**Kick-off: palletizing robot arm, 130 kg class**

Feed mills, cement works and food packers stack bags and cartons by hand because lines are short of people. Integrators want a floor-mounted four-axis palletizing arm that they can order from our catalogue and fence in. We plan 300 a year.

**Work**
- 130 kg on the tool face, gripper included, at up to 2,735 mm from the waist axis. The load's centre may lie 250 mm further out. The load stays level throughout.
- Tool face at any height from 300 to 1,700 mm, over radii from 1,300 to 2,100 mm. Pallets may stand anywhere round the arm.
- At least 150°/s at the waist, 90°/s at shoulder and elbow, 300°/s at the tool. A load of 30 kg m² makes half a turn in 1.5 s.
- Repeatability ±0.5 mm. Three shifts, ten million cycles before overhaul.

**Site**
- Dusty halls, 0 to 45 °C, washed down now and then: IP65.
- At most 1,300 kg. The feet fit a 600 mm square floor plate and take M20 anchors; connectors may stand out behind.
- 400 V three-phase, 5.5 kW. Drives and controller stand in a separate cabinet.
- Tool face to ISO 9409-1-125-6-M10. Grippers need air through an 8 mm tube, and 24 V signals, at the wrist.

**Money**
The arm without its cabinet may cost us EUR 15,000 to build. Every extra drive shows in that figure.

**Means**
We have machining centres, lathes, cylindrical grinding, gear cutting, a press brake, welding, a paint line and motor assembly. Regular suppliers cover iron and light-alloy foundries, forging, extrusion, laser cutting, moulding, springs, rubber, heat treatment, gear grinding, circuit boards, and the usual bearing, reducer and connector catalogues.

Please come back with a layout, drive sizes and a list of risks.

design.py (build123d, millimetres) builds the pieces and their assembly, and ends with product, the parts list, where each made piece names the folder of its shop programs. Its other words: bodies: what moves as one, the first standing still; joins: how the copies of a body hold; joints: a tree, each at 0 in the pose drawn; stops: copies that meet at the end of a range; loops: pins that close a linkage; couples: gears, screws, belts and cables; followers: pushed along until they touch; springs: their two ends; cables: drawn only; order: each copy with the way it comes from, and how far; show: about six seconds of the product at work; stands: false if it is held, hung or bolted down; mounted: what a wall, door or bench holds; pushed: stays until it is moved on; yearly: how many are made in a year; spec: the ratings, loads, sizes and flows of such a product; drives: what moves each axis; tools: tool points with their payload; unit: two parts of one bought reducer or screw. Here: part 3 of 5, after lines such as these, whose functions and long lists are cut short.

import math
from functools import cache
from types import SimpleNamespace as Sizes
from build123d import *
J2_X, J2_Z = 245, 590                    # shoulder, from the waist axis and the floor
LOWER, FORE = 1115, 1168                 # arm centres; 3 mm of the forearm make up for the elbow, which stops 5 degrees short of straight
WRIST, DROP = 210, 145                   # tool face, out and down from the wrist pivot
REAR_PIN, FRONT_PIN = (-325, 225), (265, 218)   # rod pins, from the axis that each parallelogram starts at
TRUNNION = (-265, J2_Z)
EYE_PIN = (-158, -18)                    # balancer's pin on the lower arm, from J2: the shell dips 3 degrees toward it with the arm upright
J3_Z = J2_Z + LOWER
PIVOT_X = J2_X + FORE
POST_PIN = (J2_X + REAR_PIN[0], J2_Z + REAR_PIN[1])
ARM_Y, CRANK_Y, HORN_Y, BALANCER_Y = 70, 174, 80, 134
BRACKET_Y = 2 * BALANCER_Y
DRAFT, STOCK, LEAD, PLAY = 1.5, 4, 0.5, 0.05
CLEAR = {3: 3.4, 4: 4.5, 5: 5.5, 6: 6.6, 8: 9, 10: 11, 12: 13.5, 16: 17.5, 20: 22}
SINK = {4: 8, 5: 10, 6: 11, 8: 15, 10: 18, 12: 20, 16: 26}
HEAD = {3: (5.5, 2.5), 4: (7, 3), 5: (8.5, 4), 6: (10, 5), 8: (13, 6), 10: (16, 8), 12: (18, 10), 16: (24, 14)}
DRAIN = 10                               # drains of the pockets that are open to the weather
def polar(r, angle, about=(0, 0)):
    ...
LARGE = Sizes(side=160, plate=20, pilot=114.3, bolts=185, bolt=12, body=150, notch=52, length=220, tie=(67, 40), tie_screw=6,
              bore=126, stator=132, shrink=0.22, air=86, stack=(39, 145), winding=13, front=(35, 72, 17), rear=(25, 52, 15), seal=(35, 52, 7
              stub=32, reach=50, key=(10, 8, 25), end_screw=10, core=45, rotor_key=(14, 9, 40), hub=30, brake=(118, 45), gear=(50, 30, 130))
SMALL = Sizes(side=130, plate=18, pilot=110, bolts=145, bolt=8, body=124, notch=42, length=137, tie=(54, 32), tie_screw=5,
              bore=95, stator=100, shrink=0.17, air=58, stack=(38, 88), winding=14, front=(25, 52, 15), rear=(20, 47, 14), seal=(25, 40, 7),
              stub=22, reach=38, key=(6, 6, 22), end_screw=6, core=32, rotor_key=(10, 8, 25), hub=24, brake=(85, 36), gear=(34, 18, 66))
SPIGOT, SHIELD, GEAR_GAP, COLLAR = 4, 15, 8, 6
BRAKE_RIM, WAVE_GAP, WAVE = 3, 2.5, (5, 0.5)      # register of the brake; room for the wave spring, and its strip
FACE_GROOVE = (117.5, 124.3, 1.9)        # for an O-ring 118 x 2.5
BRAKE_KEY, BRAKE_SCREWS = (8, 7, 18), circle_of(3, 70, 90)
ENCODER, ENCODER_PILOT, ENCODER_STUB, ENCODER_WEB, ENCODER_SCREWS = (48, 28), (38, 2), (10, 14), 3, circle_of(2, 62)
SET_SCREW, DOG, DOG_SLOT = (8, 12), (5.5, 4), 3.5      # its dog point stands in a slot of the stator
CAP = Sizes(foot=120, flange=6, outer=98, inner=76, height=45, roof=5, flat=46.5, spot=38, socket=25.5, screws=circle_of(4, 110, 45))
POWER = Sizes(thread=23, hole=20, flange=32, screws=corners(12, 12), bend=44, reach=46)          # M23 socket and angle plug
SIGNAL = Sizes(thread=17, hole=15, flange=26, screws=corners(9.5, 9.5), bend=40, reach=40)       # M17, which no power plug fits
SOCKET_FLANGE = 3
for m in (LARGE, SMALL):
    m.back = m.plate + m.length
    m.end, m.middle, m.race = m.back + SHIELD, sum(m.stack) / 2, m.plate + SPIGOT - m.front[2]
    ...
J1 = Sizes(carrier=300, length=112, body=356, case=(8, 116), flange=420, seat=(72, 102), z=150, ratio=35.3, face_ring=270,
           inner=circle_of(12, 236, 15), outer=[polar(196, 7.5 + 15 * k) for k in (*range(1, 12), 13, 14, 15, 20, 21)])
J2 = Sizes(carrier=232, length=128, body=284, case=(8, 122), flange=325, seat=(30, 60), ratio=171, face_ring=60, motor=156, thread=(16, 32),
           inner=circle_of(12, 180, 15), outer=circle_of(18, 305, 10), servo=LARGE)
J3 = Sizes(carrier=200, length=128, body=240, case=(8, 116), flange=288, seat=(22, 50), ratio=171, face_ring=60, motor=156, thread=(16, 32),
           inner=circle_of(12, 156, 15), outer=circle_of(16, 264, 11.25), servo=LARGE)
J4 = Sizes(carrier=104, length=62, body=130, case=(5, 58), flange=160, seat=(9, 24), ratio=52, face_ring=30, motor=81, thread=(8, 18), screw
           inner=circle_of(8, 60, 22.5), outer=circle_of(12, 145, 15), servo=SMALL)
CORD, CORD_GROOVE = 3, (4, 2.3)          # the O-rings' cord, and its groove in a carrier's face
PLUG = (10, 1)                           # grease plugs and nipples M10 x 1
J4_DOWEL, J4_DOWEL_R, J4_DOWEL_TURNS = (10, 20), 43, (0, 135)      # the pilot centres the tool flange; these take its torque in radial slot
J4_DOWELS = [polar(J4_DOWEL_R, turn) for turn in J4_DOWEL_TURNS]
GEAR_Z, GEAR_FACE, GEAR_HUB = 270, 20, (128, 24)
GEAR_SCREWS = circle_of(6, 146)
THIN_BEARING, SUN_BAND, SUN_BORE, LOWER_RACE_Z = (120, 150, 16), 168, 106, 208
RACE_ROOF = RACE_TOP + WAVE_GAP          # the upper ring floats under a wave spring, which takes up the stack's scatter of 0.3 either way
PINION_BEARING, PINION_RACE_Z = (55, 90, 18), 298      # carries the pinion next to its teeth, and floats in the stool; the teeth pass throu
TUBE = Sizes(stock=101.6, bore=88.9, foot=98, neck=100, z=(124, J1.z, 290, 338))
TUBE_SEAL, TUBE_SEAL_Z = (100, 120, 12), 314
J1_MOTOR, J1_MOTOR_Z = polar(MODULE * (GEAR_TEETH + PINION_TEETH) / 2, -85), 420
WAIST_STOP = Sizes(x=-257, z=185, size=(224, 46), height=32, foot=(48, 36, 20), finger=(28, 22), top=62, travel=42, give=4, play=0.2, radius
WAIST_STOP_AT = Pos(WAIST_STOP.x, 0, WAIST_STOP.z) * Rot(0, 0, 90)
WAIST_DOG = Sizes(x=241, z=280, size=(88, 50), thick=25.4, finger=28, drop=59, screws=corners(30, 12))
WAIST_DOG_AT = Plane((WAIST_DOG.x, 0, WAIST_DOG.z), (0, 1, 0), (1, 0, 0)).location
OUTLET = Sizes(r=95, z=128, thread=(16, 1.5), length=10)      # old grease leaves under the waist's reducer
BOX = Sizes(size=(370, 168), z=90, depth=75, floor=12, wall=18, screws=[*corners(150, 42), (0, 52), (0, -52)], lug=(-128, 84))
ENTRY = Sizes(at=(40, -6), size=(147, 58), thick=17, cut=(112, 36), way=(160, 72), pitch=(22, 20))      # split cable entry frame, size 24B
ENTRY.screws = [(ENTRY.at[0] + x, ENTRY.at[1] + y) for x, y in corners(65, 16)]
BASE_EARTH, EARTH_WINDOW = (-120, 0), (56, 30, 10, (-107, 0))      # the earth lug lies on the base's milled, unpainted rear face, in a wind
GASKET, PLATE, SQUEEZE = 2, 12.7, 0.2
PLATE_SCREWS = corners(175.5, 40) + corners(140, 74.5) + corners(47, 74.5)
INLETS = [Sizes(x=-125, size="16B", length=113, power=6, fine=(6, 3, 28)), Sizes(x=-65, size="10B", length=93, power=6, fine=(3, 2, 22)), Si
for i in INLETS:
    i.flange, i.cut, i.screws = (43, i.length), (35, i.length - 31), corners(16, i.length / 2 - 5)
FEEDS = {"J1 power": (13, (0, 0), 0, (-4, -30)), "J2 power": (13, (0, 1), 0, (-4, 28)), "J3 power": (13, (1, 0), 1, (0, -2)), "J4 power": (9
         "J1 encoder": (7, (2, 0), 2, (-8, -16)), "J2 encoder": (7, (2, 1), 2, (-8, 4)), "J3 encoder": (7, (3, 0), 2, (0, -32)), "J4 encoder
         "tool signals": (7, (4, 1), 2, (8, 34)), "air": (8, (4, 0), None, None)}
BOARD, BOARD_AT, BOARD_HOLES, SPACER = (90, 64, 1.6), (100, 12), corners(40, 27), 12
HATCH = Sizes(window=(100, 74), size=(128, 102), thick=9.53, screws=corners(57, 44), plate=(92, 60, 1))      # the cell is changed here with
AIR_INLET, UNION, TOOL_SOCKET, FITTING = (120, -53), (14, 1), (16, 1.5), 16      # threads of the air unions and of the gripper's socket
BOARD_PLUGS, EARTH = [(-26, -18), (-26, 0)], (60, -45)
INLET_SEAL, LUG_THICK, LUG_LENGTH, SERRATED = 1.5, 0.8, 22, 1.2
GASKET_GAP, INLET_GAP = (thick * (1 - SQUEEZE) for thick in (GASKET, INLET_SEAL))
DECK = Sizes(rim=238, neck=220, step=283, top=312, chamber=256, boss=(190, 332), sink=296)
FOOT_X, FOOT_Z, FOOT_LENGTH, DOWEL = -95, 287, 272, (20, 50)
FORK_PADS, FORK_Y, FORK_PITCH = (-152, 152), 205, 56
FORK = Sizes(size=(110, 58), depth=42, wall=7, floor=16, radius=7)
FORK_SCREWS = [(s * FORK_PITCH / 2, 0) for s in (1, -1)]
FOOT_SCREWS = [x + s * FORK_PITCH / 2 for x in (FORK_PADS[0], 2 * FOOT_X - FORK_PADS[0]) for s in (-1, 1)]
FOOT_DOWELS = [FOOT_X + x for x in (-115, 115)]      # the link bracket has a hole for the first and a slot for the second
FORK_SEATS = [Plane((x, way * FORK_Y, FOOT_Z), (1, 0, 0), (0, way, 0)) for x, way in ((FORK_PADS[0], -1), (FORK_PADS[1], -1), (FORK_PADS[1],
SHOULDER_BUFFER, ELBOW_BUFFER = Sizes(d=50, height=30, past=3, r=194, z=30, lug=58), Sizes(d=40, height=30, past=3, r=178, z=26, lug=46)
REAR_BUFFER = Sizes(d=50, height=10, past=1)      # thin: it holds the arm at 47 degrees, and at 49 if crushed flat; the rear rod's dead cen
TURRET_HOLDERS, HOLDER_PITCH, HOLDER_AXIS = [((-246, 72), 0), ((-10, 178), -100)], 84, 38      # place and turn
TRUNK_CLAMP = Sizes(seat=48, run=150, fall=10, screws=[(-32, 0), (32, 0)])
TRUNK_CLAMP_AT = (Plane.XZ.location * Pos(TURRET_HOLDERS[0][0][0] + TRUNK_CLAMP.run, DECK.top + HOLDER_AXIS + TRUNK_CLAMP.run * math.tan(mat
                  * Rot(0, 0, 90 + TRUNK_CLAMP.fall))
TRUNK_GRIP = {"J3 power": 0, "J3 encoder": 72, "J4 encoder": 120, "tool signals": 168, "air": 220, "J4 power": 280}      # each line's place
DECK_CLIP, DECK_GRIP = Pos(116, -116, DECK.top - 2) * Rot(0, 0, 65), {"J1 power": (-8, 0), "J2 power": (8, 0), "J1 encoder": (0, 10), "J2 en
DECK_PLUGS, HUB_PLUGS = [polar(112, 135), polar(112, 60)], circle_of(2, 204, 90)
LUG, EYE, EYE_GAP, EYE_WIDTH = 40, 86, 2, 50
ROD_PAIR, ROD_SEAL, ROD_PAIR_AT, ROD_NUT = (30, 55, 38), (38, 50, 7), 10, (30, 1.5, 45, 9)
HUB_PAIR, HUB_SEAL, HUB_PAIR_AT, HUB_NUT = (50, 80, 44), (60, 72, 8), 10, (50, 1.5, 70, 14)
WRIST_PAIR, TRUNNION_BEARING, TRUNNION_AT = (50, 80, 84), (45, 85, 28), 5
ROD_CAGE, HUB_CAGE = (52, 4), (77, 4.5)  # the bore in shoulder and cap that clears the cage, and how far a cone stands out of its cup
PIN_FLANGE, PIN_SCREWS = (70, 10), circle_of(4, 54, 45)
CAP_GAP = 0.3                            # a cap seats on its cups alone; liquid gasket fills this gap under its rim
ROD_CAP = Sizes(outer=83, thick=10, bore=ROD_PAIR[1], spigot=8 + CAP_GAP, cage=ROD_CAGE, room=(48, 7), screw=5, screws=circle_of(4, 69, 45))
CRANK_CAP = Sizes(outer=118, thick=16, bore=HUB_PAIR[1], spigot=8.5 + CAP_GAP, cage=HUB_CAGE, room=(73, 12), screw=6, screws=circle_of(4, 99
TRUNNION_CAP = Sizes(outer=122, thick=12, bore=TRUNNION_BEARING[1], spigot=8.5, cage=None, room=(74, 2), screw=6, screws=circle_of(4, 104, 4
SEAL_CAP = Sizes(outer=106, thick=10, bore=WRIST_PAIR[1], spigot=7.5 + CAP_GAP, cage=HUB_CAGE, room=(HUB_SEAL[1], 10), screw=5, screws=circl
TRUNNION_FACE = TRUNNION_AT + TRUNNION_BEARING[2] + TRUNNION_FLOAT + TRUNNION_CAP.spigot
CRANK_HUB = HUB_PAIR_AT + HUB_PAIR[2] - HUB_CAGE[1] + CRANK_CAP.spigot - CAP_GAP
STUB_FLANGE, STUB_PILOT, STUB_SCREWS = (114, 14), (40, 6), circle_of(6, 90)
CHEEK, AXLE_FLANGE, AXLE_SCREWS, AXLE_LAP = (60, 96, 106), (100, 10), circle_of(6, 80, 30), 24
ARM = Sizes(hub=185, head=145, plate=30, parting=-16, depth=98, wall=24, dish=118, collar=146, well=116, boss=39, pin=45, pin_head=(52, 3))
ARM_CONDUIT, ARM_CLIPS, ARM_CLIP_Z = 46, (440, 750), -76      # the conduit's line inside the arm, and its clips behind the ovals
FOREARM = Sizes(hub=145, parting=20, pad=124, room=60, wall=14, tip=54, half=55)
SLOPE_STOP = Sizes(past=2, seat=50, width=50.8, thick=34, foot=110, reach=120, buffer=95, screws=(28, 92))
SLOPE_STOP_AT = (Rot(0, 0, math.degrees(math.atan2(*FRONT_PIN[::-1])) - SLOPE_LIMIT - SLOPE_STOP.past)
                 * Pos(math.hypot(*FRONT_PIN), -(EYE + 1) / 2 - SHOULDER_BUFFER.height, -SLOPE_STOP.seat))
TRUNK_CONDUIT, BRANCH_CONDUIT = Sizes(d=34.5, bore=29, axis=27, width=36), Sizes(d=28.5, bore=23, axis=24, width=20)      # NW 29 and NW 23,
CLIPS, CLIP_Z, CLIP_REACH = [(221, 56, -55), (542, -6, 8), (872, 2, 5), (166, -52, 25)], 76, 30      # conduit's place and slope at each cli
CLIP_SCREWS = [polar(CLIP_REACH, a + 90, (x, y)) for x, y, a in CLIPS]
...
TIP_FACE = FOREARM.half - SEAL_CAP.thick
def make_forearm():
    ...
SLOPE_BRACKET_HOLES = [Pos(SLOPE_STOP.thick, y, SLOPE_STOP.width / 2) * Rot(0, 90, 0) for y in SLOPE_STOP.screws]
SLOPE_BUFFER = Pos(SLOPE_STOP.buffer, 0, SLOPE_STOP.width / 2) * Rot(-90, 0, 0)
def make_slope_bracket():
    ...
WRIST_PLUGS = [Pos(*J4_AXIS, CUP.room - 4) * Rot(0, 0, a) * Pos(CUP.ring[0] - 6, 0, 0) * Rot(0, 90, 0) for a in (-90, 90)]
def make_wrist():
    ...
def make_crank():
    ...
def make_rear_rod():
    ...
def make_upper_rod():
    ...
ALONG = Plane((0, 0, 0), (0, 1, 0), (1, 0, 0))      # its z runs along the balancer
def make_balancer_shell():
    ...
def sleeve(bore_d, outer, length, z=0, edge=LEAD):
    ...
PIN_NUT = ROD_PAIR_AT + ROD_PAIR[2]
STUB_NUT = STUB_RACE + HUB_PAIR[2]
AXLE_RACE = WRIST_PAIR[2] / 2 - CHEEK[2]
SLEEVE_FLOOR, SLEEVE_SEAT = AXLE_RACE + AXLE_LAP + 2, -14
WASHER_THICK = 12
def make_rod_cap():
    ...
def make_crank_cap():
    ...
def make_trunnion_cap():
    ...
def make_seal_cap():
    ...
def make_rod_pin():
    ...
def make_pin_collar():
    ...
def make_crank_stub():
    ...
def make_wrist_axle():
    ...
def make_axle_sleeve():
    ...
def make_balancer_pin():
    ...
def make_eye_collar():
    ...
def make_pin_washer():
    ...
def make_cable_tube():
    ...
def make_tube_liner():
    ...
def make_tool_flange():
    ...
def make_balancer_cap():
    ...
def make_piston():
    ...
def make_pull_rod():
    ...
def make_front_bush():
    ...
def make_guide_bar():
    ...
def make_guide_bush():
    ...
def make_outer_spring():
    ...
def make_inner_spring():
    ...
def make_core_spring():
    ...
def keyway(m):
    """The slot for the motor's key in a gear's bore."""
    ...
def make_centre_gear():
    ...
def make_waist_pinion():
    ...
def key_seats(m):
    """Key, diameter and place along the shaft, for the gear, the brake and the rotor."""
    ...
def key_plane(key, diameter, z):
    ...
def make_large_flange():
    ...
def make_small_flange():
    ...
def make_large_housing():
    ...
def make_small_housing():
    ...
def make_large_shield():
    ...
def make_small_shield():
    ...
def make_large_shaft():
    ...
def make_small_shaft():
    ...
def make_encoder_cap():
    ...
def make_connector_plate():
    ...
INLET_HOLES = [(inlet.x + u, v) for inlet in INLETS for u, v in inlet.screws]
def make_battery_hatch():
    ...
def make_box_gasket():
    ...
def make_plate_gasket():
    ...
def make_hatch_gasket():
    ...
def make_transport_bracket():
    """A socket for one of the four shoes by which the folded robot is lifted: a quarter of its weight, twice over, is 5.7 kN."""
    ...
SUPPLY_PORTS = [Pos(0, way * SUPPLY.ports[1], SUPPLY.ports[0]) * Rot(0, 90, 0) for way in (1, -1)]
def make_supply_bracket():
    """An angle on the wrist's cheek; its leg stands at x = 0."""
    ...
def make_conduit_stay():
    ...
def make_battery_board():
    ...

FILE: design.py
# ---------------------------------------------------------------- bought parts
@cache
def make_screw(size, length):
    head, key = HEAD[size]
    with BuildPart() as p:
        add(turned([(0, -length), (size / 2, -length, -min(0.6, 0.12 * size)), (size / 2, 0), (head / 2, 0), (head / 2, size, -size / 10), (0, size)]))
        with BuildSketch(Plane.XY.offset(size)):
            RegularPolygon(key / 2, 6, major_radius=False)
        extrude(amount=-0.55 * size, mode=Mode.SUBTRACT)
    return p.part


def make_set_screw(size, length, dog=None):
    tip = [(dog[0] / 2, -length, -0.3), (dog[0] / 2, dog[1] - length), (size / 2, dog[1] - length, -size / 10)] if dog else [(size / 2, -length, -size / 10)]
    with BuildPart() as p:
        add(turned([(0, -length), *tip, (size / 2, 0), (0, 0)]))
        with BuildSketch():
            RegularPolygon(size / 4, 6, major_radius=False)
        extrude(amount=-0.4 * size, mode=Mode.SUBTRACT)
    return p.part


def make_dowel(diameter, length):
    return turned([(0, 0), (diameter / 2, 0, -diameter / 10), (diameter / 2, length, -diameter / 10), (0, length)])


@cache
def make_key(key):
    with BuildPart() as p:
        extrude(tile(key[2], key[0], key[0] / 2), key[1])
    return p.part


@cache
def make_ball_bearing(size):
    """The inner ring with its row of balls, and the outer ring, in whose raceway they run."""
    d, outer, width = size
    shoulder, pitch, ball = d / 2 + 0.16 * (outer - d), (d + outer) / 4, 0.14 * (outer - d)
    with BuildPart() as inner:
        add(turned([(d / 2, 0), (shoulder, 0), (shoulder, width), (d / 2, width)]))
        revolve(Plane.XZ * disc(2 * ball, (pitch, width / 2)), Axis.Z)
    with BuildPart() as race:
        add(turned([(pitch, 0), (outer / 2, 0, -0.3), (outer / 2, width, -0.3), (pitch, width)]))
        revolve(Plane.XZ * disc(2 * ball + 0.6, (pitch, width / 2)), Axis.Z, mode=Mode.SUBTRACT)
    return inner.part, race.part


@cache
def make_roller_pair(size, cage):
    """Two tapered roller bearings back to back, with their spacers: the cones with the rollers, and the cups."""
    d, outer, width = size
    wide, narrow, row = outer / 2 - 2, outer / 2 - 5.5, 0.25 * outer
    rib, short = d / 2 + 4, cage[1]
    cone = [(d / 2, 0, -1), (rib, 0), (rib, 2), (wide - 0.3, 2), (wide - 0.3, short), (narrow - 0.3, row), (d / 2 + 3, row)]
    cup = [(outer / 2, short), (wide, short), (narrow, row)]
    return [turned([*half, *[(r, width - z, *edge) for r, z, *edge in half[::-1]]]) for half in (cone, cup)]


@cache
def make_lip_seal(size):
    d, outer, width = size
    r, big = d / 2, outer / 2
    return turned([(r + 1, 0), (big, 0), (big, width), (big - 1.5, width), (big - 1.5, 1.5), (r + 2.5, 1.5), (r + 2.5, width - 1), (r + 0.6, width - 1), (r, width - 2.5), (r + 1, width - 4)])


@cache
def make_o_ring(inner, cord):
    with BuildPart() as p:
        Torus((inner + cord) / 2, cord / 2)
    return p.part


@cache
def make_locknut(size):
    d, _, outer, width = size
    with BuildPart() as p:
        add(turned([(d / 2, 0), (outer / 2 - 3, 0), (outer / 2, 2), (outer / 2, width), (d / 2, width)]))
        with PolarLocations(outer / 2, 4):
            Box(4, 5, 3 * width, mode=Mode.SUBTRACT)
    return p.part


@cache
def make_grease_plug():
    with BuildPart() as p:
        add(turned([(0, -8), (PLUG[0] / 2, -8, -LEAD), (PLUG[0] / 2, 0), (7, 0), (7, 3, -LEAD), (0, 3)]))
        with BuildSketch(Plane.XY.offset(3)):
            RegularPolygon(2.5, 6, major_radius=False)
        extrude(amount=-5, mode=Mode.SUBTRACT)
    return p.part


def make_buffer(b):
    return turned([(0, -14), (5, -14, -LEAD), (5, 0), (b.d / 2, 0), (b.d / 2 - 2, b.height, 4), (0, b.height)])


def make_hatch_plate():
    width, height, thick = HATCH.plate
    with BuildPart() as p:
        extrude(tile(width, height, 3), thick)
    return p.part


def make_stop_pad():
    width, height, thick = WAIST_STOP.pad
    with BuildPart() as p:
        extrude(tile(width, height, 2), thick)
    return p.part


@cache
def make_fitting(size, length, hexagon, height, nose, passage):
    """A screwed-in nipple, vent, union or socket: thread below z = 0, hexagon and nose (diameter, length) above it."""
    with BuildPart() as p:
        with BuildSketch():
            RegularPolygon(hexagon / 2, 6, major_radius=False)
        extrude(amount=height)
        add(turned([(0, -length), (size / 2, -length, -LEAD), (size / 2, 1), (nose[0] / 2, 1), (nose[0] / 2, height + nose[1], -1), (0, height + nose[1])]))
        if passage:
            bore(passage, -length, height + nose[1])
    return p.part


@cache
def make_wave_spring(bearing, waves=3):
    """Its waves are drawn 0.2 into the outer ring that they press."""
    outer, rise, count = bearing[1] / 2 - 0.5, WAVE_GAP + 0.2 - WAVE[1], 8 * waves
    rims = [Edge.make_spline([Vector(*polar(r, 360 * k / count), rise * math.sin(math.pi * k / 8) ** 2) for k in range(count)], periodic=True, parameters=list(range(count + 1))) for r in (outer - WAVE[0], outer)]
    with BuildPart() as p:
        add(Solid.extrude(Face.make_surface_from_curves(*rims), (0, 0, WAVE[1])))
    return p.part

def ring_seat(r):
    """Where the O-ring lies on a reducer's spigot."""
    return r.seat[1] + 7


def make_reducer_case(r):
    """The pin ring with its bolting flange."""
    inner, outer, (z0, z1), (f0, f1), groove = r.carrier / 2 + 0.5, r.body / 2 - PLAY, r.case, r.seat, ring_seat(r)
    with BuildPart() as p:
        add(turned([(inner, z0), (outer, z0, -1), (outer, f0), (r.flange / 2, f0, -1), (r.flange / 2, f1, -1), (outer, f1), (outer, groove - 2), (outer - 2.4, groove - 2), (outer - 2.4, groove + 2),
                        (outer, groove + 2), (outer, z1, -1), (inner, z1), (inner, z1 - 0.25 * (z1 - z0)), (inner + 8, z1 - 0.3 * (z1 - z0)), (inner + 8, z0 + 0.3 * (z1 - z0)), (inner, z0 + 0.25 * (z1 - z0))]))
        bore(12 if r is J1 else CLEAR[r.screw], f0, f1, r.outer)
    return p.part


def make_reducer_carrier(r):
    """The output carrier, with the cranks and discs that it holds."""
    outer, (z0, z1) = r.carrier / 2 - PLAY, r.case
    rim = [(outer, 0, -1), (outer, z0 + 0.25 * (z1 - z0) + 1), (outer + 8, z0 + 0.3 * (z1 - z0) + 1), (outer + 8, z1 - 0.3 * (z1 - z0) - 1), (outer, z1 - 0.25 * (z1 - z0) - 1), (outer, r.length, -1)]
    with BuildPart() as p:
        if r is J1:
            race, pocket = LOWER_RACE_Z - r.z, THIN_BEARING[1] / 2
            add(turned([(TUBE.stock / 2 + 2, 0), *rim, (SUN_BAND / 2 + 1, r.length), (SUN_BAND / 2 + 1, race + THIN_BEARING[2]), (pocket, race + THIN_BEARING[2], -1), (pocket, race), (pocket - 6, race), (pocket - 6, race - 4), (TUBE.stock / 2 + 2, race - 4)]))
            sunk(16, r.length, 0, r.inner, depth=20)
            bore(DRAIN, 0, r.length, [(0, OUTLET.r)])
        else:
            hub, shank, _ = r.servo.gear
            step = r.motor - r.servo.reach - 12
            add(turned([(shank / 2 + 1, 0), *rim, (hub / 2 + 1.5, r.length), (hub / 2 + 1.5, step), (shank / 2 + 1, step)]))
            bore(r.thread[0], 0, r.thread[1], r.inner)
        if r is J4:
            bore(J4_DOWEL[0], 0, J4_DOWEL[1] / 2, J4_DOWELS)
        add(turned([(r.face_ring / 2 + x, z) for x, z in ((0, 0), (CORD_GROOVE[0], 0), CORD_GROOVE, (0, CORD_GROOVE[1]))]), mode=Mode.SUBTRACT)
    return p.part


def make_input_gear(m):
    hub, shank, length = m.gear
    with BuildPart() as p:
        add(turned([(m.stub / 2, -GEAR_GAP, -1), (hub / 2, -GEAR_GAP, -1), (hub / 2, -m.reach - 8, -2), (shank / 2, -m.reach - 8), (shank / 2, -length, -1), (CLEAR[m.end_screw] / 2, -length),
                        (CLEAR[m.end_screw] / 2, -m.reach), (m.stub / 2, -m.reach)]))
        keyway(m)
    return p.part


def make_sun():
    r, band = THIN_BEARING[0] / 2, LOWER_RACE_Z + THIN_BEARING[2]
    with BuildPart() as p:
        add(turned([(SUN_BORE / 2, LOWER_RACE_Z), (r, LOWER_RACE_Z, -1), (r, band), (r + 4, band), (r + 4, band + 3), (SUN_BAND / 2, band + 3), (SUN_BAND / 2, GEAR_Z), (r, GEAR_Z),
                        (r, GEAR_Z + GEAR_HUB[1] + THIN_BEARING[2], -1), (SUN_BORE / 2, GEAR_Z + GEAR_HUB[1] + THIN_BEARING[2])]))
        bore(8, GEAR_Z - 18, GEAR_Z, GEAR_SCREWS)
    return p.part


def make_stator(m):
    (z0, z1), air, coil_out = m.stack, m.air / 2, m.bore / 2 - 2
    with BuildPart() as p:
        add(turned([(air, z0), (air + 3, z0), (air + 3, z0 - m.winding, 5), (coil_out, z0 - m.winding, 5), (coil_out, z0), (m.stator / 2, z0), (m.stator / 2, z1, -LEAD), (coil_out, z1),
                    (coil_out, z1 + m.winding, 5), (air + 3, z1 + m.winding, 5), (air + 3, z1), (air, z1)]))
        with Locations((0, -m.stator / 2, m.middle)):
            Box(DOG[0] + PLAY, 2 * DOG_SLOT, m.length, mode=Mode.SUBTRACT)
    return p.part


def make_rotor(m):
    with BuildPart() as p:
        add(turned(sleeve(m.core, m.air - 2, m.stack[1] - m.stack[0], m.stack[0])))
        with Locations((m.core / 4, 0, m.middle)):
            Box(m.core / 2 + m.rotor_key[1] - 1.4, m.rotor_key[0], m.length, mode=Mode.SUBTRACT)
    return p.part


def make_brake(m):
    """Magnet body with the armature, and the friction disc on its hub."""
    outer, hub, z = m.brake[0] / 2, m.hub / 2 + 6, m.brake_at
    with BuildPart() as body:
        add(turned([(hub + 0.5, z), (outer, z, -1), (outer, m.back - SPIGOT, -1), (hub + 0.5, m.back - SPIGOT), (hub + 0.5, z + 12.3), (outer - 6, z + 12.3), (outer - 6, z + 5.7), (hub + 0.5, z + 5.7)]))
        bore(5, m.back - SPIGOT - 14, m.back - SPIGOT, BRAKE_SCREWS)
    with BuildPart() as rotor:
        add(turned([(m.hub / 2, z + 3, -LEAD), (hub, z + 3), (hub, z + 6), (outer - 7, z + 6), (outer - 7, z + 12), (hub, z + 12), (hub, z + 23), (m.hub / 2, z + 23, -LEAD)]))
        with Locations((m.hub / 4, 0, z)):
            Box(m.hub / 2 + BRAKE_KEY[1] - 1.4, BRAKE_KEY[0], 25, align=STANDING, mode=Mode.SUBTRACT)
    return body.part, rotor.part


def make_encoder():
    """The housing with its reading board, and the code disc on its hub."""
    r, height = ENCODER[0] / 2, ENCODER[1]
    with BuildPart() as housing:
        add(turned([(8.5, -ENCODER_PILOT[1]), (ENCODER_PILOT[0] / 2 - 0.02, -ENCODER_PILOT[1], -LEAD), (ENCODER_PILOT[0] / 2 - 0.02, 0), (r, 0), (r, height, -1), (4.5, height), (4.5, 24), (8.5, 24), (8.5, 14), (r - 3, 14), (r - 3, 10), (8.5, 10)]))
        extrude(tile(70, 9, 4.5) - disc(2 * r - 2), 2)
        bore(CLEAR[3], 0, 2, ENCODER_SCREWS)
    stub, end, web = ENCODER_STUB[0] / 2, ENCODER_STUB[1], ENCODER_STUB[1] + ENCODER_WEB
    return housing.part, turned([(stub, 2), (8, 2), (8, 11), (r - 4, 11), (r - 4, 13), (8, 13), (8, 22), (SINK[4] / 2, 22), (SINK[4] / 2, web), (CLEAR[4] / 2, web), (CLEAR[4] / 2, end), (stub, end)])


def make_socket(c):
    with BuildPart() as p:
        extrude(tile(c.flange, c.flange, 3), SOCKET_FLANGE)
        add(turned([(0, -4), (c.hole / 2 - 3, -4), (c.hole / 2 - 3, -8), (c.hole / 2 - 0.2, -8, -LEAD), (c.hole / 2 - 0.2, 1), (c.thread / 2, 1), (c.thread / 2, 18, -LEAD), (0, 18)]))
        bore(CLEAR[3], 0, SOCKET_FLANGE, c.screws)
    return p.part


def make_angle_plug(c):
    r = c.thread / 2
    with BuildPart() as p:
        add(turned([(r, 8), (r + 2.5, 8, -1), (r + 2.5, 28, -1), (r + 0.5, 28), (r + 0.5, c.bend + r + 0.5, 6), (0, c.bend + r + 0.5), (0, 18), (r, 18)]))
        add(Plane.YZ * Pos(0, c.bend, 0) * turned([(0, 0), (r - 1, 0), (r - 1, c.reach - 16), (r, c.reach - 16), (r, c.reach - 6), (r - 3.5, c.reach), (0, c.reach)]))
    return p.part


def grommet(column, row):
    """A cable's place in the entry frame."""
    return (ENTRY.at[0] + (column - 2) * ENTRY.pitch[0], ENTRY.at[1] + (row - 0.5) * ENTRY.pitch[1])


def make_entry_frame():
    """It comes apart, so that made-up ends pass; each cable is clamped and sealed in a slit grommet."""
    with BuildPart() as p:
        extrude(tile(*ENTRY.size, 5, ENTRY.at), -ENTRY.thick)
        for d, slot, *_ in FEEDS.values():
            extrude(Plane.XY.offset(-ENTRY.thick) * tile(18, 18, 1, grommet(*slot)), 1, mode=Mode.SUBTRACT)
            bore(d, -ENTRY.thick, 0, [grommet(*slot)])
        bore(CLEAR[5], -ENTRY.thick, 0, ENTRY.screws)
    return p.part


def make_inlet(inlet):
    """The bulkhead housing with its male insert."""
    (width, length), (columns, rows, field) = inlet.cut, inlet.fine
    with BuildPart() as p:
        extrude(tile(*inlet.flange, 5), 4)
        extrude(tile(width + 5, length + 10, 5), 26)
        extrude(tile(width - 1, length - 1, 3), -20)
        extrude(Plane.XY.offset(14) * tile(width - 1, length + 2, 3), 12, mode=Mode.SUBTRACT)
        with Locations((0, field, 14), (0, -field, 14)), GridLocations(5, 5, columns, rows):
            Cylinder(0.8, 8, align=STANDING)
        if inlet.power:
            with Locations((0, 0, 14)), GridLocations(14, 11, 2, inlet.power // 2):
                Cylinder(2, 10, align=STANDING)
        bore(CLEAR[4], 0, 4, inlet.screws)
    return p.part


def make_inlet_seal(inlet):
    with BuildPart() as p:
        extrude(tile(*inlet.flange, 5) - tile(*inlet.cut, 3), INLET_SEAL)
        bore(4, 0, INLET_SEAL, inlet.screws)
    return p.part


def make_earth_lug(size):
    """A ring with its crimp barrel along -x."""
    with BuildPart() as p:
        extrude(disc(size + 6) + tile(16, 6, 1, (-8, 0)), LUG_THICK)
        add(Pos(-LUG_LENGTH, 0, 3) * Rot(0, 90, 0) * turned([(0, 0), (2.8, 0), (2.8, 9), (0, 9)]))
        bore(size + 0.4, 0, LUG_THICK)
    return p.part


def make_earth_washer(inner, outer):
    return turned([(inner / 2, 0), (outer / 2, 0), (outer / 2, SERRATED), (inner / 2, SERRATED)])


def make_board_spacer():
    with BuildPart() as p:
        with BuildSketch():
            RegularPolygon(2.75, 6, major_radius=False)
        extrude(amount=SPACER)
        with Locations((0, 0, -4.5)):
            Cylinder(1.5, 4.5, align=STANDING)
        bore(3, SPACER - 8, SPACER)
    return p.part


CLIP_FOOT = 9


def make_conduit_holder(play=0.5):
    """In two halves, with a flared liner through which the conduit slides along y; without play, its ribs hold the conduit by the corrugations."""
    r = TRUNK_CONDUIT.d / 2 + play
    with BuildPart() as p:
        add(Plane.XZ * Pos(0, HOLDER_AXIS, 0) * turned([(r + 4, -30), (30, -30, 3), (30, 30, 3), (r + 4, 30), (r, 10), (r, -10)]))
        extrude(tile(30, HOLDER_PITCH + 24, 8), 6)
        extrude(tile(24, 50, 4), 13)
        bore(CLEAR[8], 0, 6, [(0, s * HOLDER_PITCH / 2) for s in (1, -1)])
    return p.part


def make_conduit_clip(c):
    """Its screw is at the origin, and the conduit runs along y. It opens, and a rib holds the conduit by a corrugation."""
    r, half = c.d / 2 + 0.25, c.width / 2
    with BuildPart() as p:
        Cylinder(7.5, CLIP_FOOT - 1, align=STANDING)
        extrude(Plane.XY.offset(4) * tile(CLIP_REACH + 14, 17, 4, (CLIP_REACH / 2 - 1, 0)), CLIP_FOOT - 4)
        add(Plane.XZ * Pos(CLIP_REACH, c.axis, 0) * turned([(r, -half, -1), (r + 4, -half, 1), (r + 4, half, 1), (r, half, -1)]))
        bore(CLEAR[8], 0, CLIP_FOOT)
    return p.part


def make_deck_clamp():
    """A clip whose slit rubber insert grips the four cables of J1 and J2."""
    c = TRUNK_CONDUIT
    middle = Plane(Plane.XZ.location * Pos(CLIP_REACH, c.axis, 0))
    with BuildPart() as p:
        add(make_conduit_clip(c))
        extrude(middle * disc(c.d + 2), c.width / 2 - 2, both=True)
        for feed, at in DECK_GRIP.items():
            bore(FEEDS[feed][0], -c.width, c.width, [at], middle)
    return p.part


def in_trunk(feed):
    """A line's place in the trunk, across the clamp and up from it."""
    return polar((TRUNK_CONDUIT.bore - FEEDS[feed][0]) / 2, TRUNK_GRIP[feed])


def make_trunk_clamp():
    """Its front half holds the conduit's end by the corrugations, and the slit rubber star behind it grips each of the six lines."""
    c = TRUNK_CONDUIT
    r, half, middle = c.d / 2, c.width / 2, Plane(Plane.XZ.location * Pos(0, c.axis, 0))
    with BuildPart() as p:
        with Locations(*TRUNK_CLAMP.screws):
            Cylinder(7.5, CLIP_FOOT - 1, align=STANDING)
        extrude(Plane.XY.offset(4) * tile(2 * TRUNK_CLAMP.screws[1][0] + 17, 24, 4), CLIP_FOOT - 4)
        add(middle * turned([(r, -half, -1), (r + 4, -half, 1), (r + 4, half, 1), (0, half), (0, 0), (r, 0)]))
        for feed in TRUNK_GRIP:
            bore(FEEDS[feed][0], 0, half, [in_trunk(feed)], middle)
        bore(CLEAR[8], 0, CLIP_FOOT, TRUNK_CLAMP.screws)
    return p.part


def make_rod_end():
    """The forged eye with its shank along -x, and the inner ring with its barrel rollers."""
    e = ROD_END
    with BuildPart() as eye:
        add(turned([(0, -e.body / 2), (e.outer / 2, -e.body / 2, 3), (e.outer / 2, e.body / 2, 3), (0, e.body / 2)]))
        add(Rot(0, -90, 0) * turned([(0, 40), (10, 40), (e.collar / 2, e.clear - 6), (e.collar / 2, e.clear), (e.thread[0] / 2, e.clear), (e.thread[0] / 2, e.length, -2), (0, e.length)]))
        Sphere(35.1, mode=Mode.SUBTRACT)
    with BuildPart() as ball:
        Sphere(35)
        Cylinder(40, e.width, mode=Mode.INTERSECT)
        bore(e.bore, -e.width, e.width)
    return eye.part, ball.part


# ---------------------------------------------------------------- where everything stands
def near(x, y, z):
    """A frame in the side view whose z points at the motors' side."""
    return Location((x, y, z), (90, 0, 0))


def far(x, y, z):
    return Location((x, y, z), (-90, 0, 0))


def up(z):
    return Pos(0, 0, z)


WORLD, WAIST_AT = Location(), up(J1.z)
SHOULDER_AT, ELBOW_AT, FOREARM_AT, CRANK_AT = near(J2_X, ARM_Y, J2_Z), near(J2_X, ARM_Y, J3_Z), near(J2_X, 0, J3_Z), near(J2_X, CRANK_Y, J3_Z)
WRIST_AT = Pos(PIVOT_X, 0, J3_Z)
J4_AT = WRIST_AT * Pos(WRIST, 0, J4_Z)
TOOL_AT = J4_AT * up(-TOOL.thick)
BRACKET_AT = near(0, BRACKET_Y, 0)
PIVOTS = [near(POST_PIN[0], BRACKET_Y, POST_PIN[1]), far(POST_PIN[0], CRANK_Y + LUG, POST_PIN[1] + LOWER),
          near(J2_X + FRONT_PIN[0], CRANK_Y, J3_Z + FRONT_PIN[1]), far(PIVOT_X + FRONT_PIN[0], HORN_Y + LUG, J3_Z + FRONT_PIN[1])]
REAR_ROD_AT, UPPER_ROD_AT = PIVOTS[0] * up(EYE_GAP + EYE_WIDTH / 2) * Rot(0, 0, 90), PIVOTS[2] * up(EYE_GAP + EYE_WIDTH / 2)
ROD_CAPS = [pivot * up(EYE_GAP + EYE_WIDTH + CAP_GAP) for pivot in PIVOTS]
STUB_AT, HUB_AT = far(J2_X, ARM_Y + ARM.plate, J3_Z), far(J2_X, CRANK_Y, J3_Z)
AXLES, SEAL_CAP_AT = [near(PIVOT_X, -CHEEK[2], J3_Z), far(PIVOT_X, CHEEK[2], J3_Z)], far(PIVOT_X, TIP_FACE + CAP_GAP, J3_Z)
TRUNNIONS = [near(TRUNNION[0], 0, J2_Z), far(TRUNNION[0], BRACKET_Y, J2_Z)]
SHELL_AT = Pos(TRUNNION[0], BALANCER_Y, J2_Z) * Rot(0, BALANCER_TILT, 0)
BALANCER_AT, ROD_END_AT = SHELL_AT * ALONG.location, SHELL_AT * Pos(EYE_X, 0, 0) * Rot(90, 0, 0)
EYE_PIN_AT = far(J2_X + EYE_PIN[0], ARM_Y + ARM.boss, J2_Z + EYE_PIN[1])
BOX_AT = BOX_FACE.location * up(GASKET_GAP)
PLATE_AT = BOX_AT * up(BOX.depth + GASKET_GAP)
INLETS_AT, INLET_SEAL_AT = [PLATE_AT * Pos(inlet.x, 0, PLATE + INLET_GAP) for inlet in INLETS], up(-INLET_GAP - SQUEEZE * INLET_SEAL / 2)
EARTH_AT, BASE_EARTH_AT = PLATE_AT * Pos(*EARTH) * DOWN, BOX_FACE.location * Pos(*BASE_EARTH) * Rot(0, 0, 180)
HATCH_AT = PLATE_AT * Pos(*BOARD_AT, PLATE + GASKET_GAP)
BOARD_ON = HATCH_AT * up(-SPACER) * DOWN
FORKS = [*[plane.location for plane in FORK_SEATS], far(FORK_PADS[0], BRACKET_Y + LUG, FOOT_Z)]
SUPPLY_AT = AXLES[0] * Pos(*SUPPLY.at)
UNIONS, TOOL_SOCKET_AT = [PLATE_AT * Pos(*AIR_INLET, PLATE), SUPPLY_AT * SUPPLY_PORTS[0]], SUPPLY_AT * SUPPLY_PORTS[1]
NIPPLES = [SHELL_AT * SHELL_NIPPLE, BALANCER_AT * up(SHELL.rear - END_CAP) * DOWN]
STOP_PADS = [WAIST_STOP_AT * Rot(0, 0, turn) * Plane.YZ.location * Pos(0, WAIST_STOP.foot[2] / 2, -STOP_POCKET[0] / 2) for turn in (0, 180)]
SLOPE_BRACKET_AT = FOREARM_AT * SLOPE_STOP_AT * Rot(0, 90, 0) * up(-SLOPE_STOP.width / 2)
BUFFERS = [*[SHOULDER_AT * at for at in buffer_places()], SLOPE_BRACKET_AT * SLOPE_BUFFER]
STAY_AT = CRANK_AT * up(-LUG - PLATE)
HOLDERS = [*[Pos(*at, DECK.top) * Rot(0, 0, turn) for at, turn in TURRET_HOLDERS], STAY_AT * Pos(*CRANK_HOLDER) * Rot(0, 0, CRANK_HOLDER_TILT) * DOWN]
CLIPS_AT = [FOREARM_AT * Pos(*screw, CLIP_Z) * Rot(0, 0, math.degrees(math.atan2(y - screw[1], x - screw[0]))) for screw, (x, y, _) in zip(CLIP_SCREWS, CLIPS)]
TRUNK_CLIPS, BRANCH_CLIPS = [CLIPS_AT[0], *around([SHOULDER_AT], ARM_CLIP_SCREWS, ARM_CLIP_Z)], [*CLIPS_AT[1:], AXLES[0] * Pos(*WRIST_CLIP) * Rot(0, 0, 90)]
FACE_RING = up(CORD_GROOVE[1] - CORD / 2)
GREASE_PLUGS = [*spots(DECK_PLUGS, DECK.top - 4), *around([SHOULDER_AT], HUB_PLUGS, J2.motor), *around([ELBOW_AT], HUB_PLUGS, J3.motor), *[WRIST_AT * place for place in WRIST_PLUGS], TOOL_AT * up(TOOL_PLUG) * DOWN,
                SHOULDER_AT * up(-ARM.plate) * DOWN]
OUTLETS = [OUTLET_AT, SHOULDER_AT * ELBOW_OUTLET.at]

GEAR_PHASE, PINION_PHASE = Rot(0, 0, -1), Rot(0, 0, 5)      # a tooth of the one faces a gap of the other
MOTORS = [Pos(*J1_MOTOR, J1_MOTOR_Z), SHOULDER_AT * up(J2.motor), ELBOW_AT * up(J3.motor), J4_AT * up(J4.motor)]
SERVOS = [LARGE, LARGE, LARGE, SMALL]
ROTORS = [MOTORS[0] * PINION_PHASE, *MOTORS[1:]]
BACKS = [at * up(m.end) for at, m in zip(MOTORS, SERVOS)]
POWER_SOCKETS = [at * Pos(0, -m.body / 2, m.socket) * Rot(90, 0, 0) for at, m in zip(MOTORS, SERVOS)]
SIGNAL_SOCKETS = [at * Pos(0, -CAP.flat, CAP.socket) * Rot(90, 0, 0) for at in BACKS]
POWER_PLUGS = [socket * Rot(0, 0, turn) for socket, turn in zip(POWER_SOCKETS, (-50, -125, -50, -165))]
SIGNAL_PLUGS = [socket * Rot(0, 0, turn) for socket, turn in zip(SIGNAL_SOCKETS, (-50, -125, -50, -150))]

if __name__ == "__main__":
    large, small = MOTORS[:3], MOTORS[3]
    screw = make_screw
    large_flange, large_housing, large_shield, large_shaft, encoder_cap = make_large_flange(), make_large_housing(), make_large_shield(), make_large_shaft(), make_encoder_cap()
    large_stator, large_rotor, large_brake, small_brake, encoder = make_stator(LARGE), make_rotor(LARGE), make_brake(LARGE), make_brake(SMALL), make_encoder()
    rod_pin, pin_collar, rod_cap, trunnion_cap, transport_bracket = make_rod_pin(), make_pin_collar(), make_rod_cap(), make_trunnion_cap(), make_transport_bracket()
    stop_pad, spacer, buffer, dowel, rod_end, input_gear = make_stop_pad(), make_board_spacer(), make_buffer(SHOULDER_BUFFER), make_dowel(*DOWEL), make_rod_end(), make_input_gear(LARGE)
    power_socket, power_plug, signal_socket, signal_plug = make_socket(POWER), make_angle_plug(POWER), make_socket(SIGNAL), make_angle_plug(SIGNAL)
    holder, trunk_clip, branch_clip = make_conduit_holder(), make_conduit_clip(TRUNK_CONDUIT), make_conduit_clip(BRANCH_CONDUIT)
    outlet_screw = make_set_screw(OUTLET.thread[0], OUTLET.length)
    thin_races = [up(LOWER_RACE_Z), up(GEAR_Z + GEAR_HUB[1])]
    assembly = Compound(children=[
        WORLD * make_base(),  # Base-1
        WORLD * make_cable_tube(),  # Cable tube-1
        up(TUBE.z[3]) * make_tube_liner(),  # Tube liner-1
        *[at * up(-3) * outlet_screw for at in OUTLETS],  # Outlet screw
        WAIST_STOP_AT * make_stop_housing(),  # Stop housing-1
        WAIST_STOP_AT * make_stop_slider(),  # Stop slider-1
        *[at * stop_pad for at in STOP_PADS],  # Stop pad
        *[at * screw(16, 40) for at in around([WAIST_STOP_AT], WAIST_STOP.screws, WAIST_STOP.height - 16.5)],  # Stop screw
        BOX_FACE.location * up(-SQUEEZE * GASKET / 2) * make_box_gasket(),  # Box gasket-1
        BOX_AT * make_connector_box(),  # Connector box-1
        BOX_AT * make_entry_frame(),  # Entry frame-1
        *[at * screw(5, 25) for at in around([BOX_AT], ENTRY.screws, -ENTRY.thick, True)],  # Entry screw
        *[at * screw(8, 25) for at in around([BOX_AT], BOX.screws, BOX.floor - 1)],  # Box screw
        BASE_EARTH_AT * make_earth_washer(8.4, 15),  # Base earth washer-1
        BASE_EARTH_AT * up(SERRATED) * make_earth_lug(8),  # Base earth lug-1
        BASE_EARTH_AT * up(SERRATED + LUG_THICK) * screw(8, 16),  # Base earth screw-1
        BOX_AT * up(BOX.depth - SQUEEZE * GASKET / 2) * make_plate_gasket(),  # Plate gasket-1
        PLATE_AT * make_connector_plate(),  # Connector plate-1
        *[at * screw(6, 25) for at in around([PLATE_AT], PLATE_SCREWS, PLATE)],  # Plate screw
        INLETS_AT[0] * INLET_SEAL_AT * make_inlet_seal(INLETS[0]),  # Inlet seal-1
        INLETS_AT[1] * INLET_SEAL_AT * make_inlet_seal(INLETS[1]),  # Arm inlet seal-1
        INLETS_AT[2] * INLET_SEAL_AT * make_inlet_seal(INLETS[2]),  # Signal inlet seal-1
        INLETS_AT[0] * make_inlet(INLETS[0]),  # Inlet socket-1
        INLETS_AT[1] * make_inlet(INLETS[1]),  # Arm inlet socket-1
        INLETS_AT[2] * make_inlet(INLETS[2]),  # Signal inlet socket-1
        *[at * screw(4, 10) for at in around([PLATE_AT], INLET_HOLES, PLATE + INLET_GAP + 4)],  # Inlet screw
        EARTH_AT * make_earth_washer(5.3, 10),  # Earth washer-1
        EARTH_AT * up(SERRATED) * make_earth_lug(5),  # Earth lug-1
        EARTH_AT * up(SERRATED + LUG_THICK) * screw(5, 8),  # Earth screw-1
        *[at * make_fitting(UNION[0], FITTING, 17, 6, (14, 12), FEEDS["air"][0]) for at in UNIONS],  # Air union
        HATCH_AT * up(-GASKET_GAP - SQUEEZE * GASKET / 2) * make_hatch_gasket(),  # Hatch gasket-1
        HATCH_AT * make_battery_hatch(),  # Battery hatch-1
        HATCH_AT * up(HATCH.thick) * make_hatch_plate(),  # Hatch plate-1
        *[at * screw(5, 20) for at in around([HATCH_AT], HATCH.screws, HATCH.thick)],  # Hatch screw
        *[at * spacer for at in around([HATCH_AT], BOARD_HOLES, under=True)],  # Board spacer
        BOARD_ON * make_battery_board(),  # Battery board-1
        *[at * screw(3, 8) for at in around([BOARD_ON], BOARD_HOLES, BOARD[2])],  # Board screw

        WAIST_AT * make_reducer_carrier(J1),  # J1 carrier-1
        WAIST_AT * make_reducer_case(J1),  # J1 case-1
        GEAR_PHASE * make_sun(),  # J1 sun-1
        WAIST_AT * up(ring_seat(J1)) * make_o_ring(J1.body - 5, CORD),  # J1 O-ring-1
        WAIST_AT * FACE_RING * make_o_ring(J1.face_ring, CORD),  # J1 face O-ring-1
        *[at * screw(16, 120) for at in around([WAIST_AT], J1.inner, J1.length - 20)],  # J1 carrier screw
        *[at * make_ball_bearing(THIN_BEARING)[0] for at in thin_races],  # Sun bearing inner ring
        *[at * make_ball_bearing(THIN_BEARING)[1] for at in thin_races],  # Sun bearing outer ring
        GEAR_PHASE * up(GEAR_Z) * make_centre_gear(),  # Centre gear-1
        *[at * screw(8, 25) for at in around([GEAR_PHASE], GEAR_SCREWS, GEAR_Z + GEAR_FACE - 8.5)],  # Gear screw
        WORLD * make_turret(),  # Turret-1
        up(TUBE_SEAL_Z + TUBE_SEAL[2]) * DOWN * make_lip_seal(TUBE_SEAL),  # Tube seal-1
        up(RACE_ROOF) * DOWN * make_wave_spring(THIN_BEARING, 9),  # Sun wave spring-1
        WAIST_DOG_AT * make_stop_dog(),  # Stop dog-1
        *[at * screw(12, 35) for at in around([WAIST_DOG_AT], WAIST_DOG.screws, WAIST_DOG.thick - 12.5)],  # Dog screw
        *[at * screw(12, 70) for at in spots(J1.outer, DECK.sink)],  # J1 case screw
        ROTORS[0] * make_waist_pinion(),  # Waist pinion-1
        Pos(*J1_MOTOR, PINION_RACE_Z) * make_ball_bearing(PINION_BEARING)[0],  # Pinion bearing inner ring-1
        Pos(*J1_MOTOR, PINION_RACE_Z) * make_ball_bearing(PINION_BEARING)[1],  # Pinion bearing outer ring-1
        *[at * transport_bracket for at in FORKS],  # Transport bracket
        *[at * screw(16, 40) for at in around(FORKS[:3], FORK_SCREWS, FORK.floor)],  # Transport screw
        *[at * screw(16, 80) for at in around(FORKS[3:], FORK_SCREWS, FORK.floor)],  # Long transport screw
        BRACKET_AT * make_link_bracket(),  # Link bracket-1
        *[at * screw(16, 70) for at in around([BRACKET_AT], [(x, FOOT_Z) for x in FOOT_SCREWS[2:]], -LUG, True)],  # Bracket screw
        *[at * dowel for at in around([BRACKET_AT], [(x, FOOT_Z) for x in FOOT_DOWELS], -DOWEL[1] / 2 + 1)],  # Bracket dowel
        *[at * make_grease_plug() for at in GREASE_PLUGS],  # Grease plug

        SHOULDER_AT * make_reducer_case(J2),  # J2 case-1
        SHOULDER_AT * make_reducer_carrier(J2),  # J2 carrier-1
        MOTORS[1] * input_gear,  # J2 input gear-1
        SHOULDER_AT * up(ring_seat(J2)) * make_o_ring(J2.body - 5, CORD),  # J2 O-ring-1
        SHOULDER_AT * FACE_RING * make_o_ring(J2.face_ring, CORD),  # J2 face O-ring-1
        *[at * screw(12, 50) for at in around([SHOULDER_AT], J2.outer, J2.seat[0], True)],  # J2 case screw
        SHOULDER_AT * make_lower_arm(),  # Lower arm-1
        *[at * screw(16, 60) for at in around([SHOULDER_AT], J2.inner, -ARM.plate, True)],  # J2 carrier screw
        *[at * buffer for at in BUFFERS[::3]],  # Buffer
        BUFFERS[1] * make_buffer(REAR_BUFFER),  # Rear buffer-1

        BUFFERS[2] * make_buffer(ELBOW_BUFFER),  # Elbow buffer-1
        ELBOW_AT * make_reducer_case(J3),  # J3 case-1
        ELBOW_AT * make_reducer_carrier(J3),  # J3 carrier-1
        MOTORS[2] * input_gear,  # J3 input gear-1
        ELBOW_AT * up(ring_seat(J3)) * make_o_ring(J3.body - 5, CORD),  # J3 O-ring-1
        ELBOW_AT * FACE_RING * make_o_ring(J3.face_ring, CORD),  # J3 face O-ring-1
        *[at * screw(12, 55) for at in around([ELBOW_AT], J3.outer, J3.seat[0], True)],  # J3 case screw
        *[at * screw(16, 60) for at in around([ELBOW_AT], J3.inner, -ARM.plate, True)],  # J3 carrier screw
        FOREARM_AT * make_forearm(),  # Forearm-1
        SLOPE_BRACKET_AT * make_slope_bracket(),  # Slope bracket-1
        *[SLOPE_BRACKET_AT * at * screw(16, 60) for at in SLOPE_BRACKET_HOLES],  # Slope screw

        WRIST_AT * make_wrist(),  # Wrist-1
        AXLES[0] * make_wrist_axle(),  # Wrist axle-1
        *[at * screw(6, 20) for at in around(AXLES[:1], AXLE_SCREWS, AXLE_FLANGE[1] - 6.5)],  # Axle screw
        AXLES[1] * make_axle_sleeve(),  # Axle sleeve-1
        AXLES[1] * up(SLEEVE_SEAT) * screw(16, 50),  # Sleeve screw-1
        AXLES[0] * up(AXLE_RACE - WRIST_PAIR[2]) * make_roller_pair(WRIST_PAIR, HUB_CAGE)[0],  # Wrist bearing cones-1
        AXLES[0] * up(AXLE_RACE - WRIST_PAIR[2]) * make_roller_pair(WRIST_PAIR, HUB_CAGE)[1],  # Wrist bearing cups-1
        SEAL_CAP_AT * make_seal_cap(),  # Seal cap-1
        *[at * screw(5, 16) for at in around([SEAL_CAP_AT], SEAL_CAP.screws, SEAL_CAP.thick - 5.5)],  # Seal cap screw
        *[at * make_lip_seal(HUB_SEAL) for at in (HUB_AT * up(1), *[axle * up(FOREARM.half - CHEEK[2] - 1) * DOWN for axle in AXLES])],  # Hub seal
        J4_AT * make_reducer_case(J4),  # J4 case-1
        J4_AT * make_reducer_carrier(J4),  # J4 carrier-1
        small * make_input_gear(SMALL),  # J4 input gear-1
        J4_AT * up(ring_seat(J4)) * make_o_ring(J4.body - 5, CORD),  # J4 O-ring-1
        J4_AT * FACE_RING * make_o_ring(J4.face_ring, CORD),  # J4 face O-ring-1
        *[at * screw(6, 30) for at in around([J4_AT], J4.outer, J4.seat[0], True)],  # J4 case screw
        TOOL_AT * make_tool_flange(),  # Tool flange-1
        *[at * screw(8, 20) for at in around([TOOL_AT], J4.inner, TOOL.pilot[1] + 8.5, True)],  # Flange screw
        *[at * make_dowel(*J4_DOWEL) for at in around([TOOL_AT], J4_DOWELS, TOOL.thick - J4_DOWEL[1] / 2)],  # Flange dowel
        SUPPLY_AT * make_supply_bracket(),  # Supply bracket-1
        *[at * screw(6, 16) for at in around([SUPPLY_AT], SUPPLY.screws, SUPPLY.thick)],  # Supply screw
        TOOL_SOCKET_AT * make_fitting(TOOL_SOCKET[0], FITTING, 19, 5, (12, 13), 0),  # Tool socket-1

        STUB_AT * make_crank_stub(),  # Crank stub-1
        *[at * screw(10, 30) for at in around([STUB_AT], STUB_SCREWS, STUB_FLANGE[1])],  # Stub screw
        CRANK_AT * make_crank(),  # Crank-1
        HUB_AT * up(HUB_PAIR_AT) * make_roller_pair(HUB_PAIR, HUB_CAGE)[0],  # Crank bearing cones-1
        HUB_AT * up(HUB_PAIR_AT) * make_roller_pair(HUB_PAIR, HUB_CAGE)[1],  # Crank bearing cups-1
        STUB_AT * up(STUB_NUT) * make_locknut(HUB_NUT),  # Crank locknut-1
        HUB_AT * up(CRANK_HUB + CAP_GAP) * make_crank_cap(),  # Crank cap-1
        *[at * screw(6, 20) for at in around([HUB_AT], CRANK_CAP.screws, CRANK_HUB + CAP_GAP + CRANK_CAP.thick - 6.5)],  # Crank cap screw
        REAR_ROD_AT * make_rear_rod(),  # Rear rod-1
        UPPER_ROD_AT * make_upper_rod(),  # Upper rod-1
        *[at * rod_pin for at in PIVOTS],  # Rod pin
        *[at * screw(5, 16) for at in around(PIVOTS, PIN_SCREWS, 5.5 - LUG - PIN_FLANGE[1], True)],  # Rod pin screw
        *[at * pin_collar for at in PIVOTS],  # Pin collar
        *[at * up(EYE_GAP + LEAD) * make_lip_seal(ROD_SEAL) for at in PIVOTS],  # Rod seal
        *[at * up(ROD_PAIR_AT) * make_roller_pair(ROD_PAIR, ROD_CAGE)[0] for at in PIVOTS],  # Rod bearing cones
        *[at * up(ROD_PAIR_AT) * make_roller_pair(ROD_PAIR, ROD_CAGE)[1] for at in PIVOTS],  # Rod bearing cups
        *[at * up(PIN_NUT) * make_locknut(ROD_NUT) for at in PIVOTS],  # Pin locknut
        *[at * rod_cap for at in ROD_CAPS],  # Rod cap
        *[at * screw(5, 12) for at in around(ROD_CAPS, ROD_CAP.screws, ROD_CAP.thick - 5.5)],  # Rod cap screw

        SHELL_AT * make_balancer_shell(),  # Balancer shell-1
        BALANCER_AT * up(SHELL.rear) * make_balancer_cap(),  # Balancer cap-1
        *[at * screw(8, 30) for at in around([BALANCER_AT], SHELL_SCREWS, SHELL.rear - 14, True)],  # Balancer screw
        BALANCER_AT * up(SHELL.rear - 4) * make_guide_bar(),  # Guide bar-1
        BALANCER_AT * up(SHELL.rear - 4 + GUIDE[1] - GUIDE_BUSH[1]) * make_guide_bush(),  # Guide bush-1
        BALANCER_AT * up(SHELL.front) * make_front_bush(),  # Front bush-1
        BALANCER_AT * up(SHELL.front + WIPER_AT) * make_lip_seal(WIPER),  # Rod wiper-1
        *[at * make_fitting(PLUG[0], 5.5, 11, 3, (6.5, 7), 0) for at in NIPPLES],  # Grease nipple
        *[at * make_fitting(12, 8, 17, 5, (14, 6), 0) for at in around(NIPPLES[1:], JACK_HOLES)],  # Balancer vent
        BALANCER_AT * up(PISTON_X) * make_piston(),  # Piston-1
        BALANCER_AT * up(PULL_ROD_X) * make_pull_rod(),  # Pull rod-1
        BALANCER_AT * up(SHELL.wall) * DOWN * make_outer_spring(),  # Outer spring-1
        BALANCER_AT * up(SHELL.wall) * DOWN * make_inner_spring(),  # Inner spring-1
        BALANCER_AT * up(CORE_SPRING.seats[1]) * DOWN * make_core_spring(),  # Core spring-1
        ROD_END_AT * rod_end[0],  # Rod end eye-1
        ROD_END_AT * rod_end[1],  # Rod end ball-1
        EYE_PIN_AT * make_balancer_pin(),  # Balancer pin-1
        EYE_PIN_AT * make_eye_collar(),  # Eye collar-1
        EYE_PIN_AT * up(EYE_COLLAR + ROD_END.width) * make_pin_washer(),  # Pin washer-1
        EYE_PIN_AT * up(EYE_COLLAR + ROD_END.width + WASHER_THICK) * screw(12, 35),  # Pin screw-1
        *[at * up(TRUNNION_AT) * make_ball_bearing(TRUNNION_BEARING)[0] for at in TRUNNIONS],  # Trunnion bearing inner ring
        *[at * up(TRUNNION_AT) * make_ball_bearing(TRUNNION_BEARING)[1] for at in TRUNNIONS],  # Trunnion bearing outer ring
        *[at * up(TRUNNION_FACE) * trunnion_cap for at in TRUNNIONS],  # Trunnion cap
        *[at * screw(6, 16) for at in around(TRUNNIONS, TRUNNION_CAP.screws, TRUNNION_FACE + TRUNNION_CAP.thick - 6.5)],  # Trunnion screw

        *[at * large_flange for at in large],  # Large motor flange
        *[at * large_housing for at in large],  # Large motor housing
        *[at * large_shield for at in large],  # Large motor shield
        *[at * large_stator for at in large],  # Large stator
        *[at * large_shaft for at in ROTORS[:3]],  # Large motor shaft
        *[at * large_rotor for at in ROTORS[:3]],  # Large rotor
        *[at * large_brake[0] for at in large],  # Large brake body
        *[at * large_brake[1] for at in ROTORS[:3]],  # Large brake disc
        *[at * up(LARGE.race) * make_ball_bearing(LARGE.front)[0] for at in large],  # Large front bearing inner ring
        *[at * up(LARGE.race) * make_ball_bearing(LARGE.front)[1] for at in large],  # Large front bearing outer ring
        *[at * up(LARGE.race - WAVE_GAP) * make_wave_spring(LARGE.front) for at in large],  # Large wave spring
        *[at * up(LARGE.back - SPIGOT) * make_ball_bearing(LARGE.rear)[0] for at in large],  # Large rear bearing inner ring
        *[at * up(LARGE.back - SPIGOT) * make_ball_bearing(LARGE.rear)[1] for at in large],  # Large rear bearing outer ring
        *[at * up(LARGE.seal[2] - SPIGOT) * DOWN * make_lip_seal(LARGE.seal) for at in large],  # Large shaft seal
        *[at * key_plane(*key_seats(LARGE)[0]).location * make_key(LARGE.key) for at in ROTORS[:3]],  # Large gear key
        *[at * key_plane(*key_seats(LARGE)[2]).location * make_key(LARGE.rotor_key) for at in ROTORS[:3]],  # Large rotor key
        *[at * up(-LARGE.gear[2]) * DOWN * screw(10, 100) for at in large],  # Large gear screw
        *[at * screw(6, 240) for at in around(large, LARGE.ties, LARGE.end - 6.5)],  # Large tie screw
        *[at * screw(12, 35) for at in around(large, LARGE.holes, LARGE.plate)],  # Large motor screw
        small * make_small_flange(),  # Small motor flange-1
        small * make_small_housing(),  # Small motor housing-1
        small * make_small_shield(),  # Small motor shield-1
        small * make_stator(SMALL),  # Small stator-1
        small * make_small_shaft(),  # Small motor shaft-1
        small * make_rotor(SMALL),  # Small rotor-1
        small * small_brake[0],  # Small brake body-1
        small * small_brake[1],  # Small brake disc-1
        small * up(SMALL.race) * make_ball_bearing(SMALL.front)[0],  # Small front bearing inner ring-1
        small * up(SMALL.race) * make_ball_bearing(SMALL.front)[1],  # Small front bearing outer ring-1
        small * up(SMALL.race - WAVE_GAP) * make_wave_spring(SMALL.front),  # Small wave spring-1
        small * up(SMALL.back - SPIGOT) * make_ball_bearing(SMALL.rear)[0],  # Small rear bearing inner ring-1
        small * up(SMALL.back - SPIGOT) * make_ball_bearing(SMALL.rear)[1],  # Small rear bearing outer ring-1
        small * up(SMALL.seal[2] - SPIGOT) * DOWN * make_lip_seal(SMALL.seal),  # Small shaft seal-1
        small * key_plane(*key_seats(SMALL)[0]).location * make_key(SMALL.key),  # Small gear key-1
        small * key_plane(*key_seats(SMALL)[2]).location * make_key(SMALL.rotor_key),  # Small rotor key-1
        small * up(-SMALL.gear[2]) * DOWN * screw(6, 40),  # Small gear screw-1
        *[at * screw(5, 155) for at in around([small], SMALL.ties, SMALL.end - 5.5)],  # Small tie screw
        *[at * screw(8, 30) for at in around([small], SMALL.holes, SMALL.plate)],  # Small motor screw
        *[at * key_plane(*key_seats(m)[1]).location * make_key(BRAKE_KEY) for at, m in zip(ROTORS, SERVOS)],  # Brake key
        *[at * Pos(0, DOG_SLOT - m.stator / 2 - SET_SCREW[1], m.middle) * Rot(90, 0, 0) * make_set_screw(*SET_SCREW, DOG) for at, m in zip(MOTORS, SERVOS)],  # Stator screw
        *[at * screw(5, 25) for at in around(BACKS, BRAKE_SCREWS, -5.5)],  # Brake screw
        *[at * encoder[0] for at in BACKS],  # Encoder housing
        *[at * encoder[1] for at in BACKS],  # Encoder disc
        *[at * up(ENCODER_STUB[1] + ENCODER_WEB) * screw(4, 8) for at in BACKS],  # Disc screw
        *[at * screw(3, 8) for at in around(BACKS, ENCODER_SCREWS, 2)],  # Encoder screw
        *[at * encoder_cap for at in BACKS],  # Encoder cap
        *[at * screw(4, 12) for at in around(BACKS, CAP.screws, CAP.flange)],  # Cap screw
        *[at * up(FACE_GROOVE[2] - 1.25) * make_o_ring(118, 2.5) for at in MOTORS],  # Motor O-ring
        *[at * power_socket for at in POWER_SOCKETS],  # Motor socket
        *[at * power_plug for at in POWER_PLUGS],  # Motor plug
        *[at * signal_socket for at in SIGNAL_SOCKETS],  # Encoder socket
        *[at * signal_plug for at in SIGNAL_PLUGS],  # Encoder plug
        *[at * screw(3, 8) for a, b in zip(POWER_SOCKETS, SIGNAL_SOCKETS) for at in around([a], POWER.screws, SOCKET_FLANGE) + around([b], SIGNAL.screws, SOCKET_FLANGE)],  # Socket screw

        STAY_AT * make_conduit_stay(),  # Conduit stay-1
        *[at * screw(8, 25) for at in around([STAY_AT], STAY_SCREWS, under=True)],  # Stay screw
        *[at * holder for at in HOLDERS[::2]],  # Conduit holder
        HOLDERS[1] * make_conduit_holder(play=0),  # Conduit anchor-1
        TRUNK_CLAMP_AT * make_trunk_clamp(),  # Trunk clamp-1
        *[at * screw(8, 20) for at in around([TRUNK_CLAMP_AT], TRUNK_CLAMP.screws, CLIP_FOOT)],  # Trunk clamp screw
        *[at * screw(8, 16) for at in around(HOLDERS, [(0, s * HOLDER_PITCH / 2) for s in (1, -1)], 6)],  # Holder screw
        *[at * trunk_clip for at in TRUNK_CLIPS],  # Conduit clip
        *[at * branch_clip for at in BRANCH_CLIPS],  # Branch clip
        DECK_CLIP * make_deck_clamp(),  # Deck clamp-1
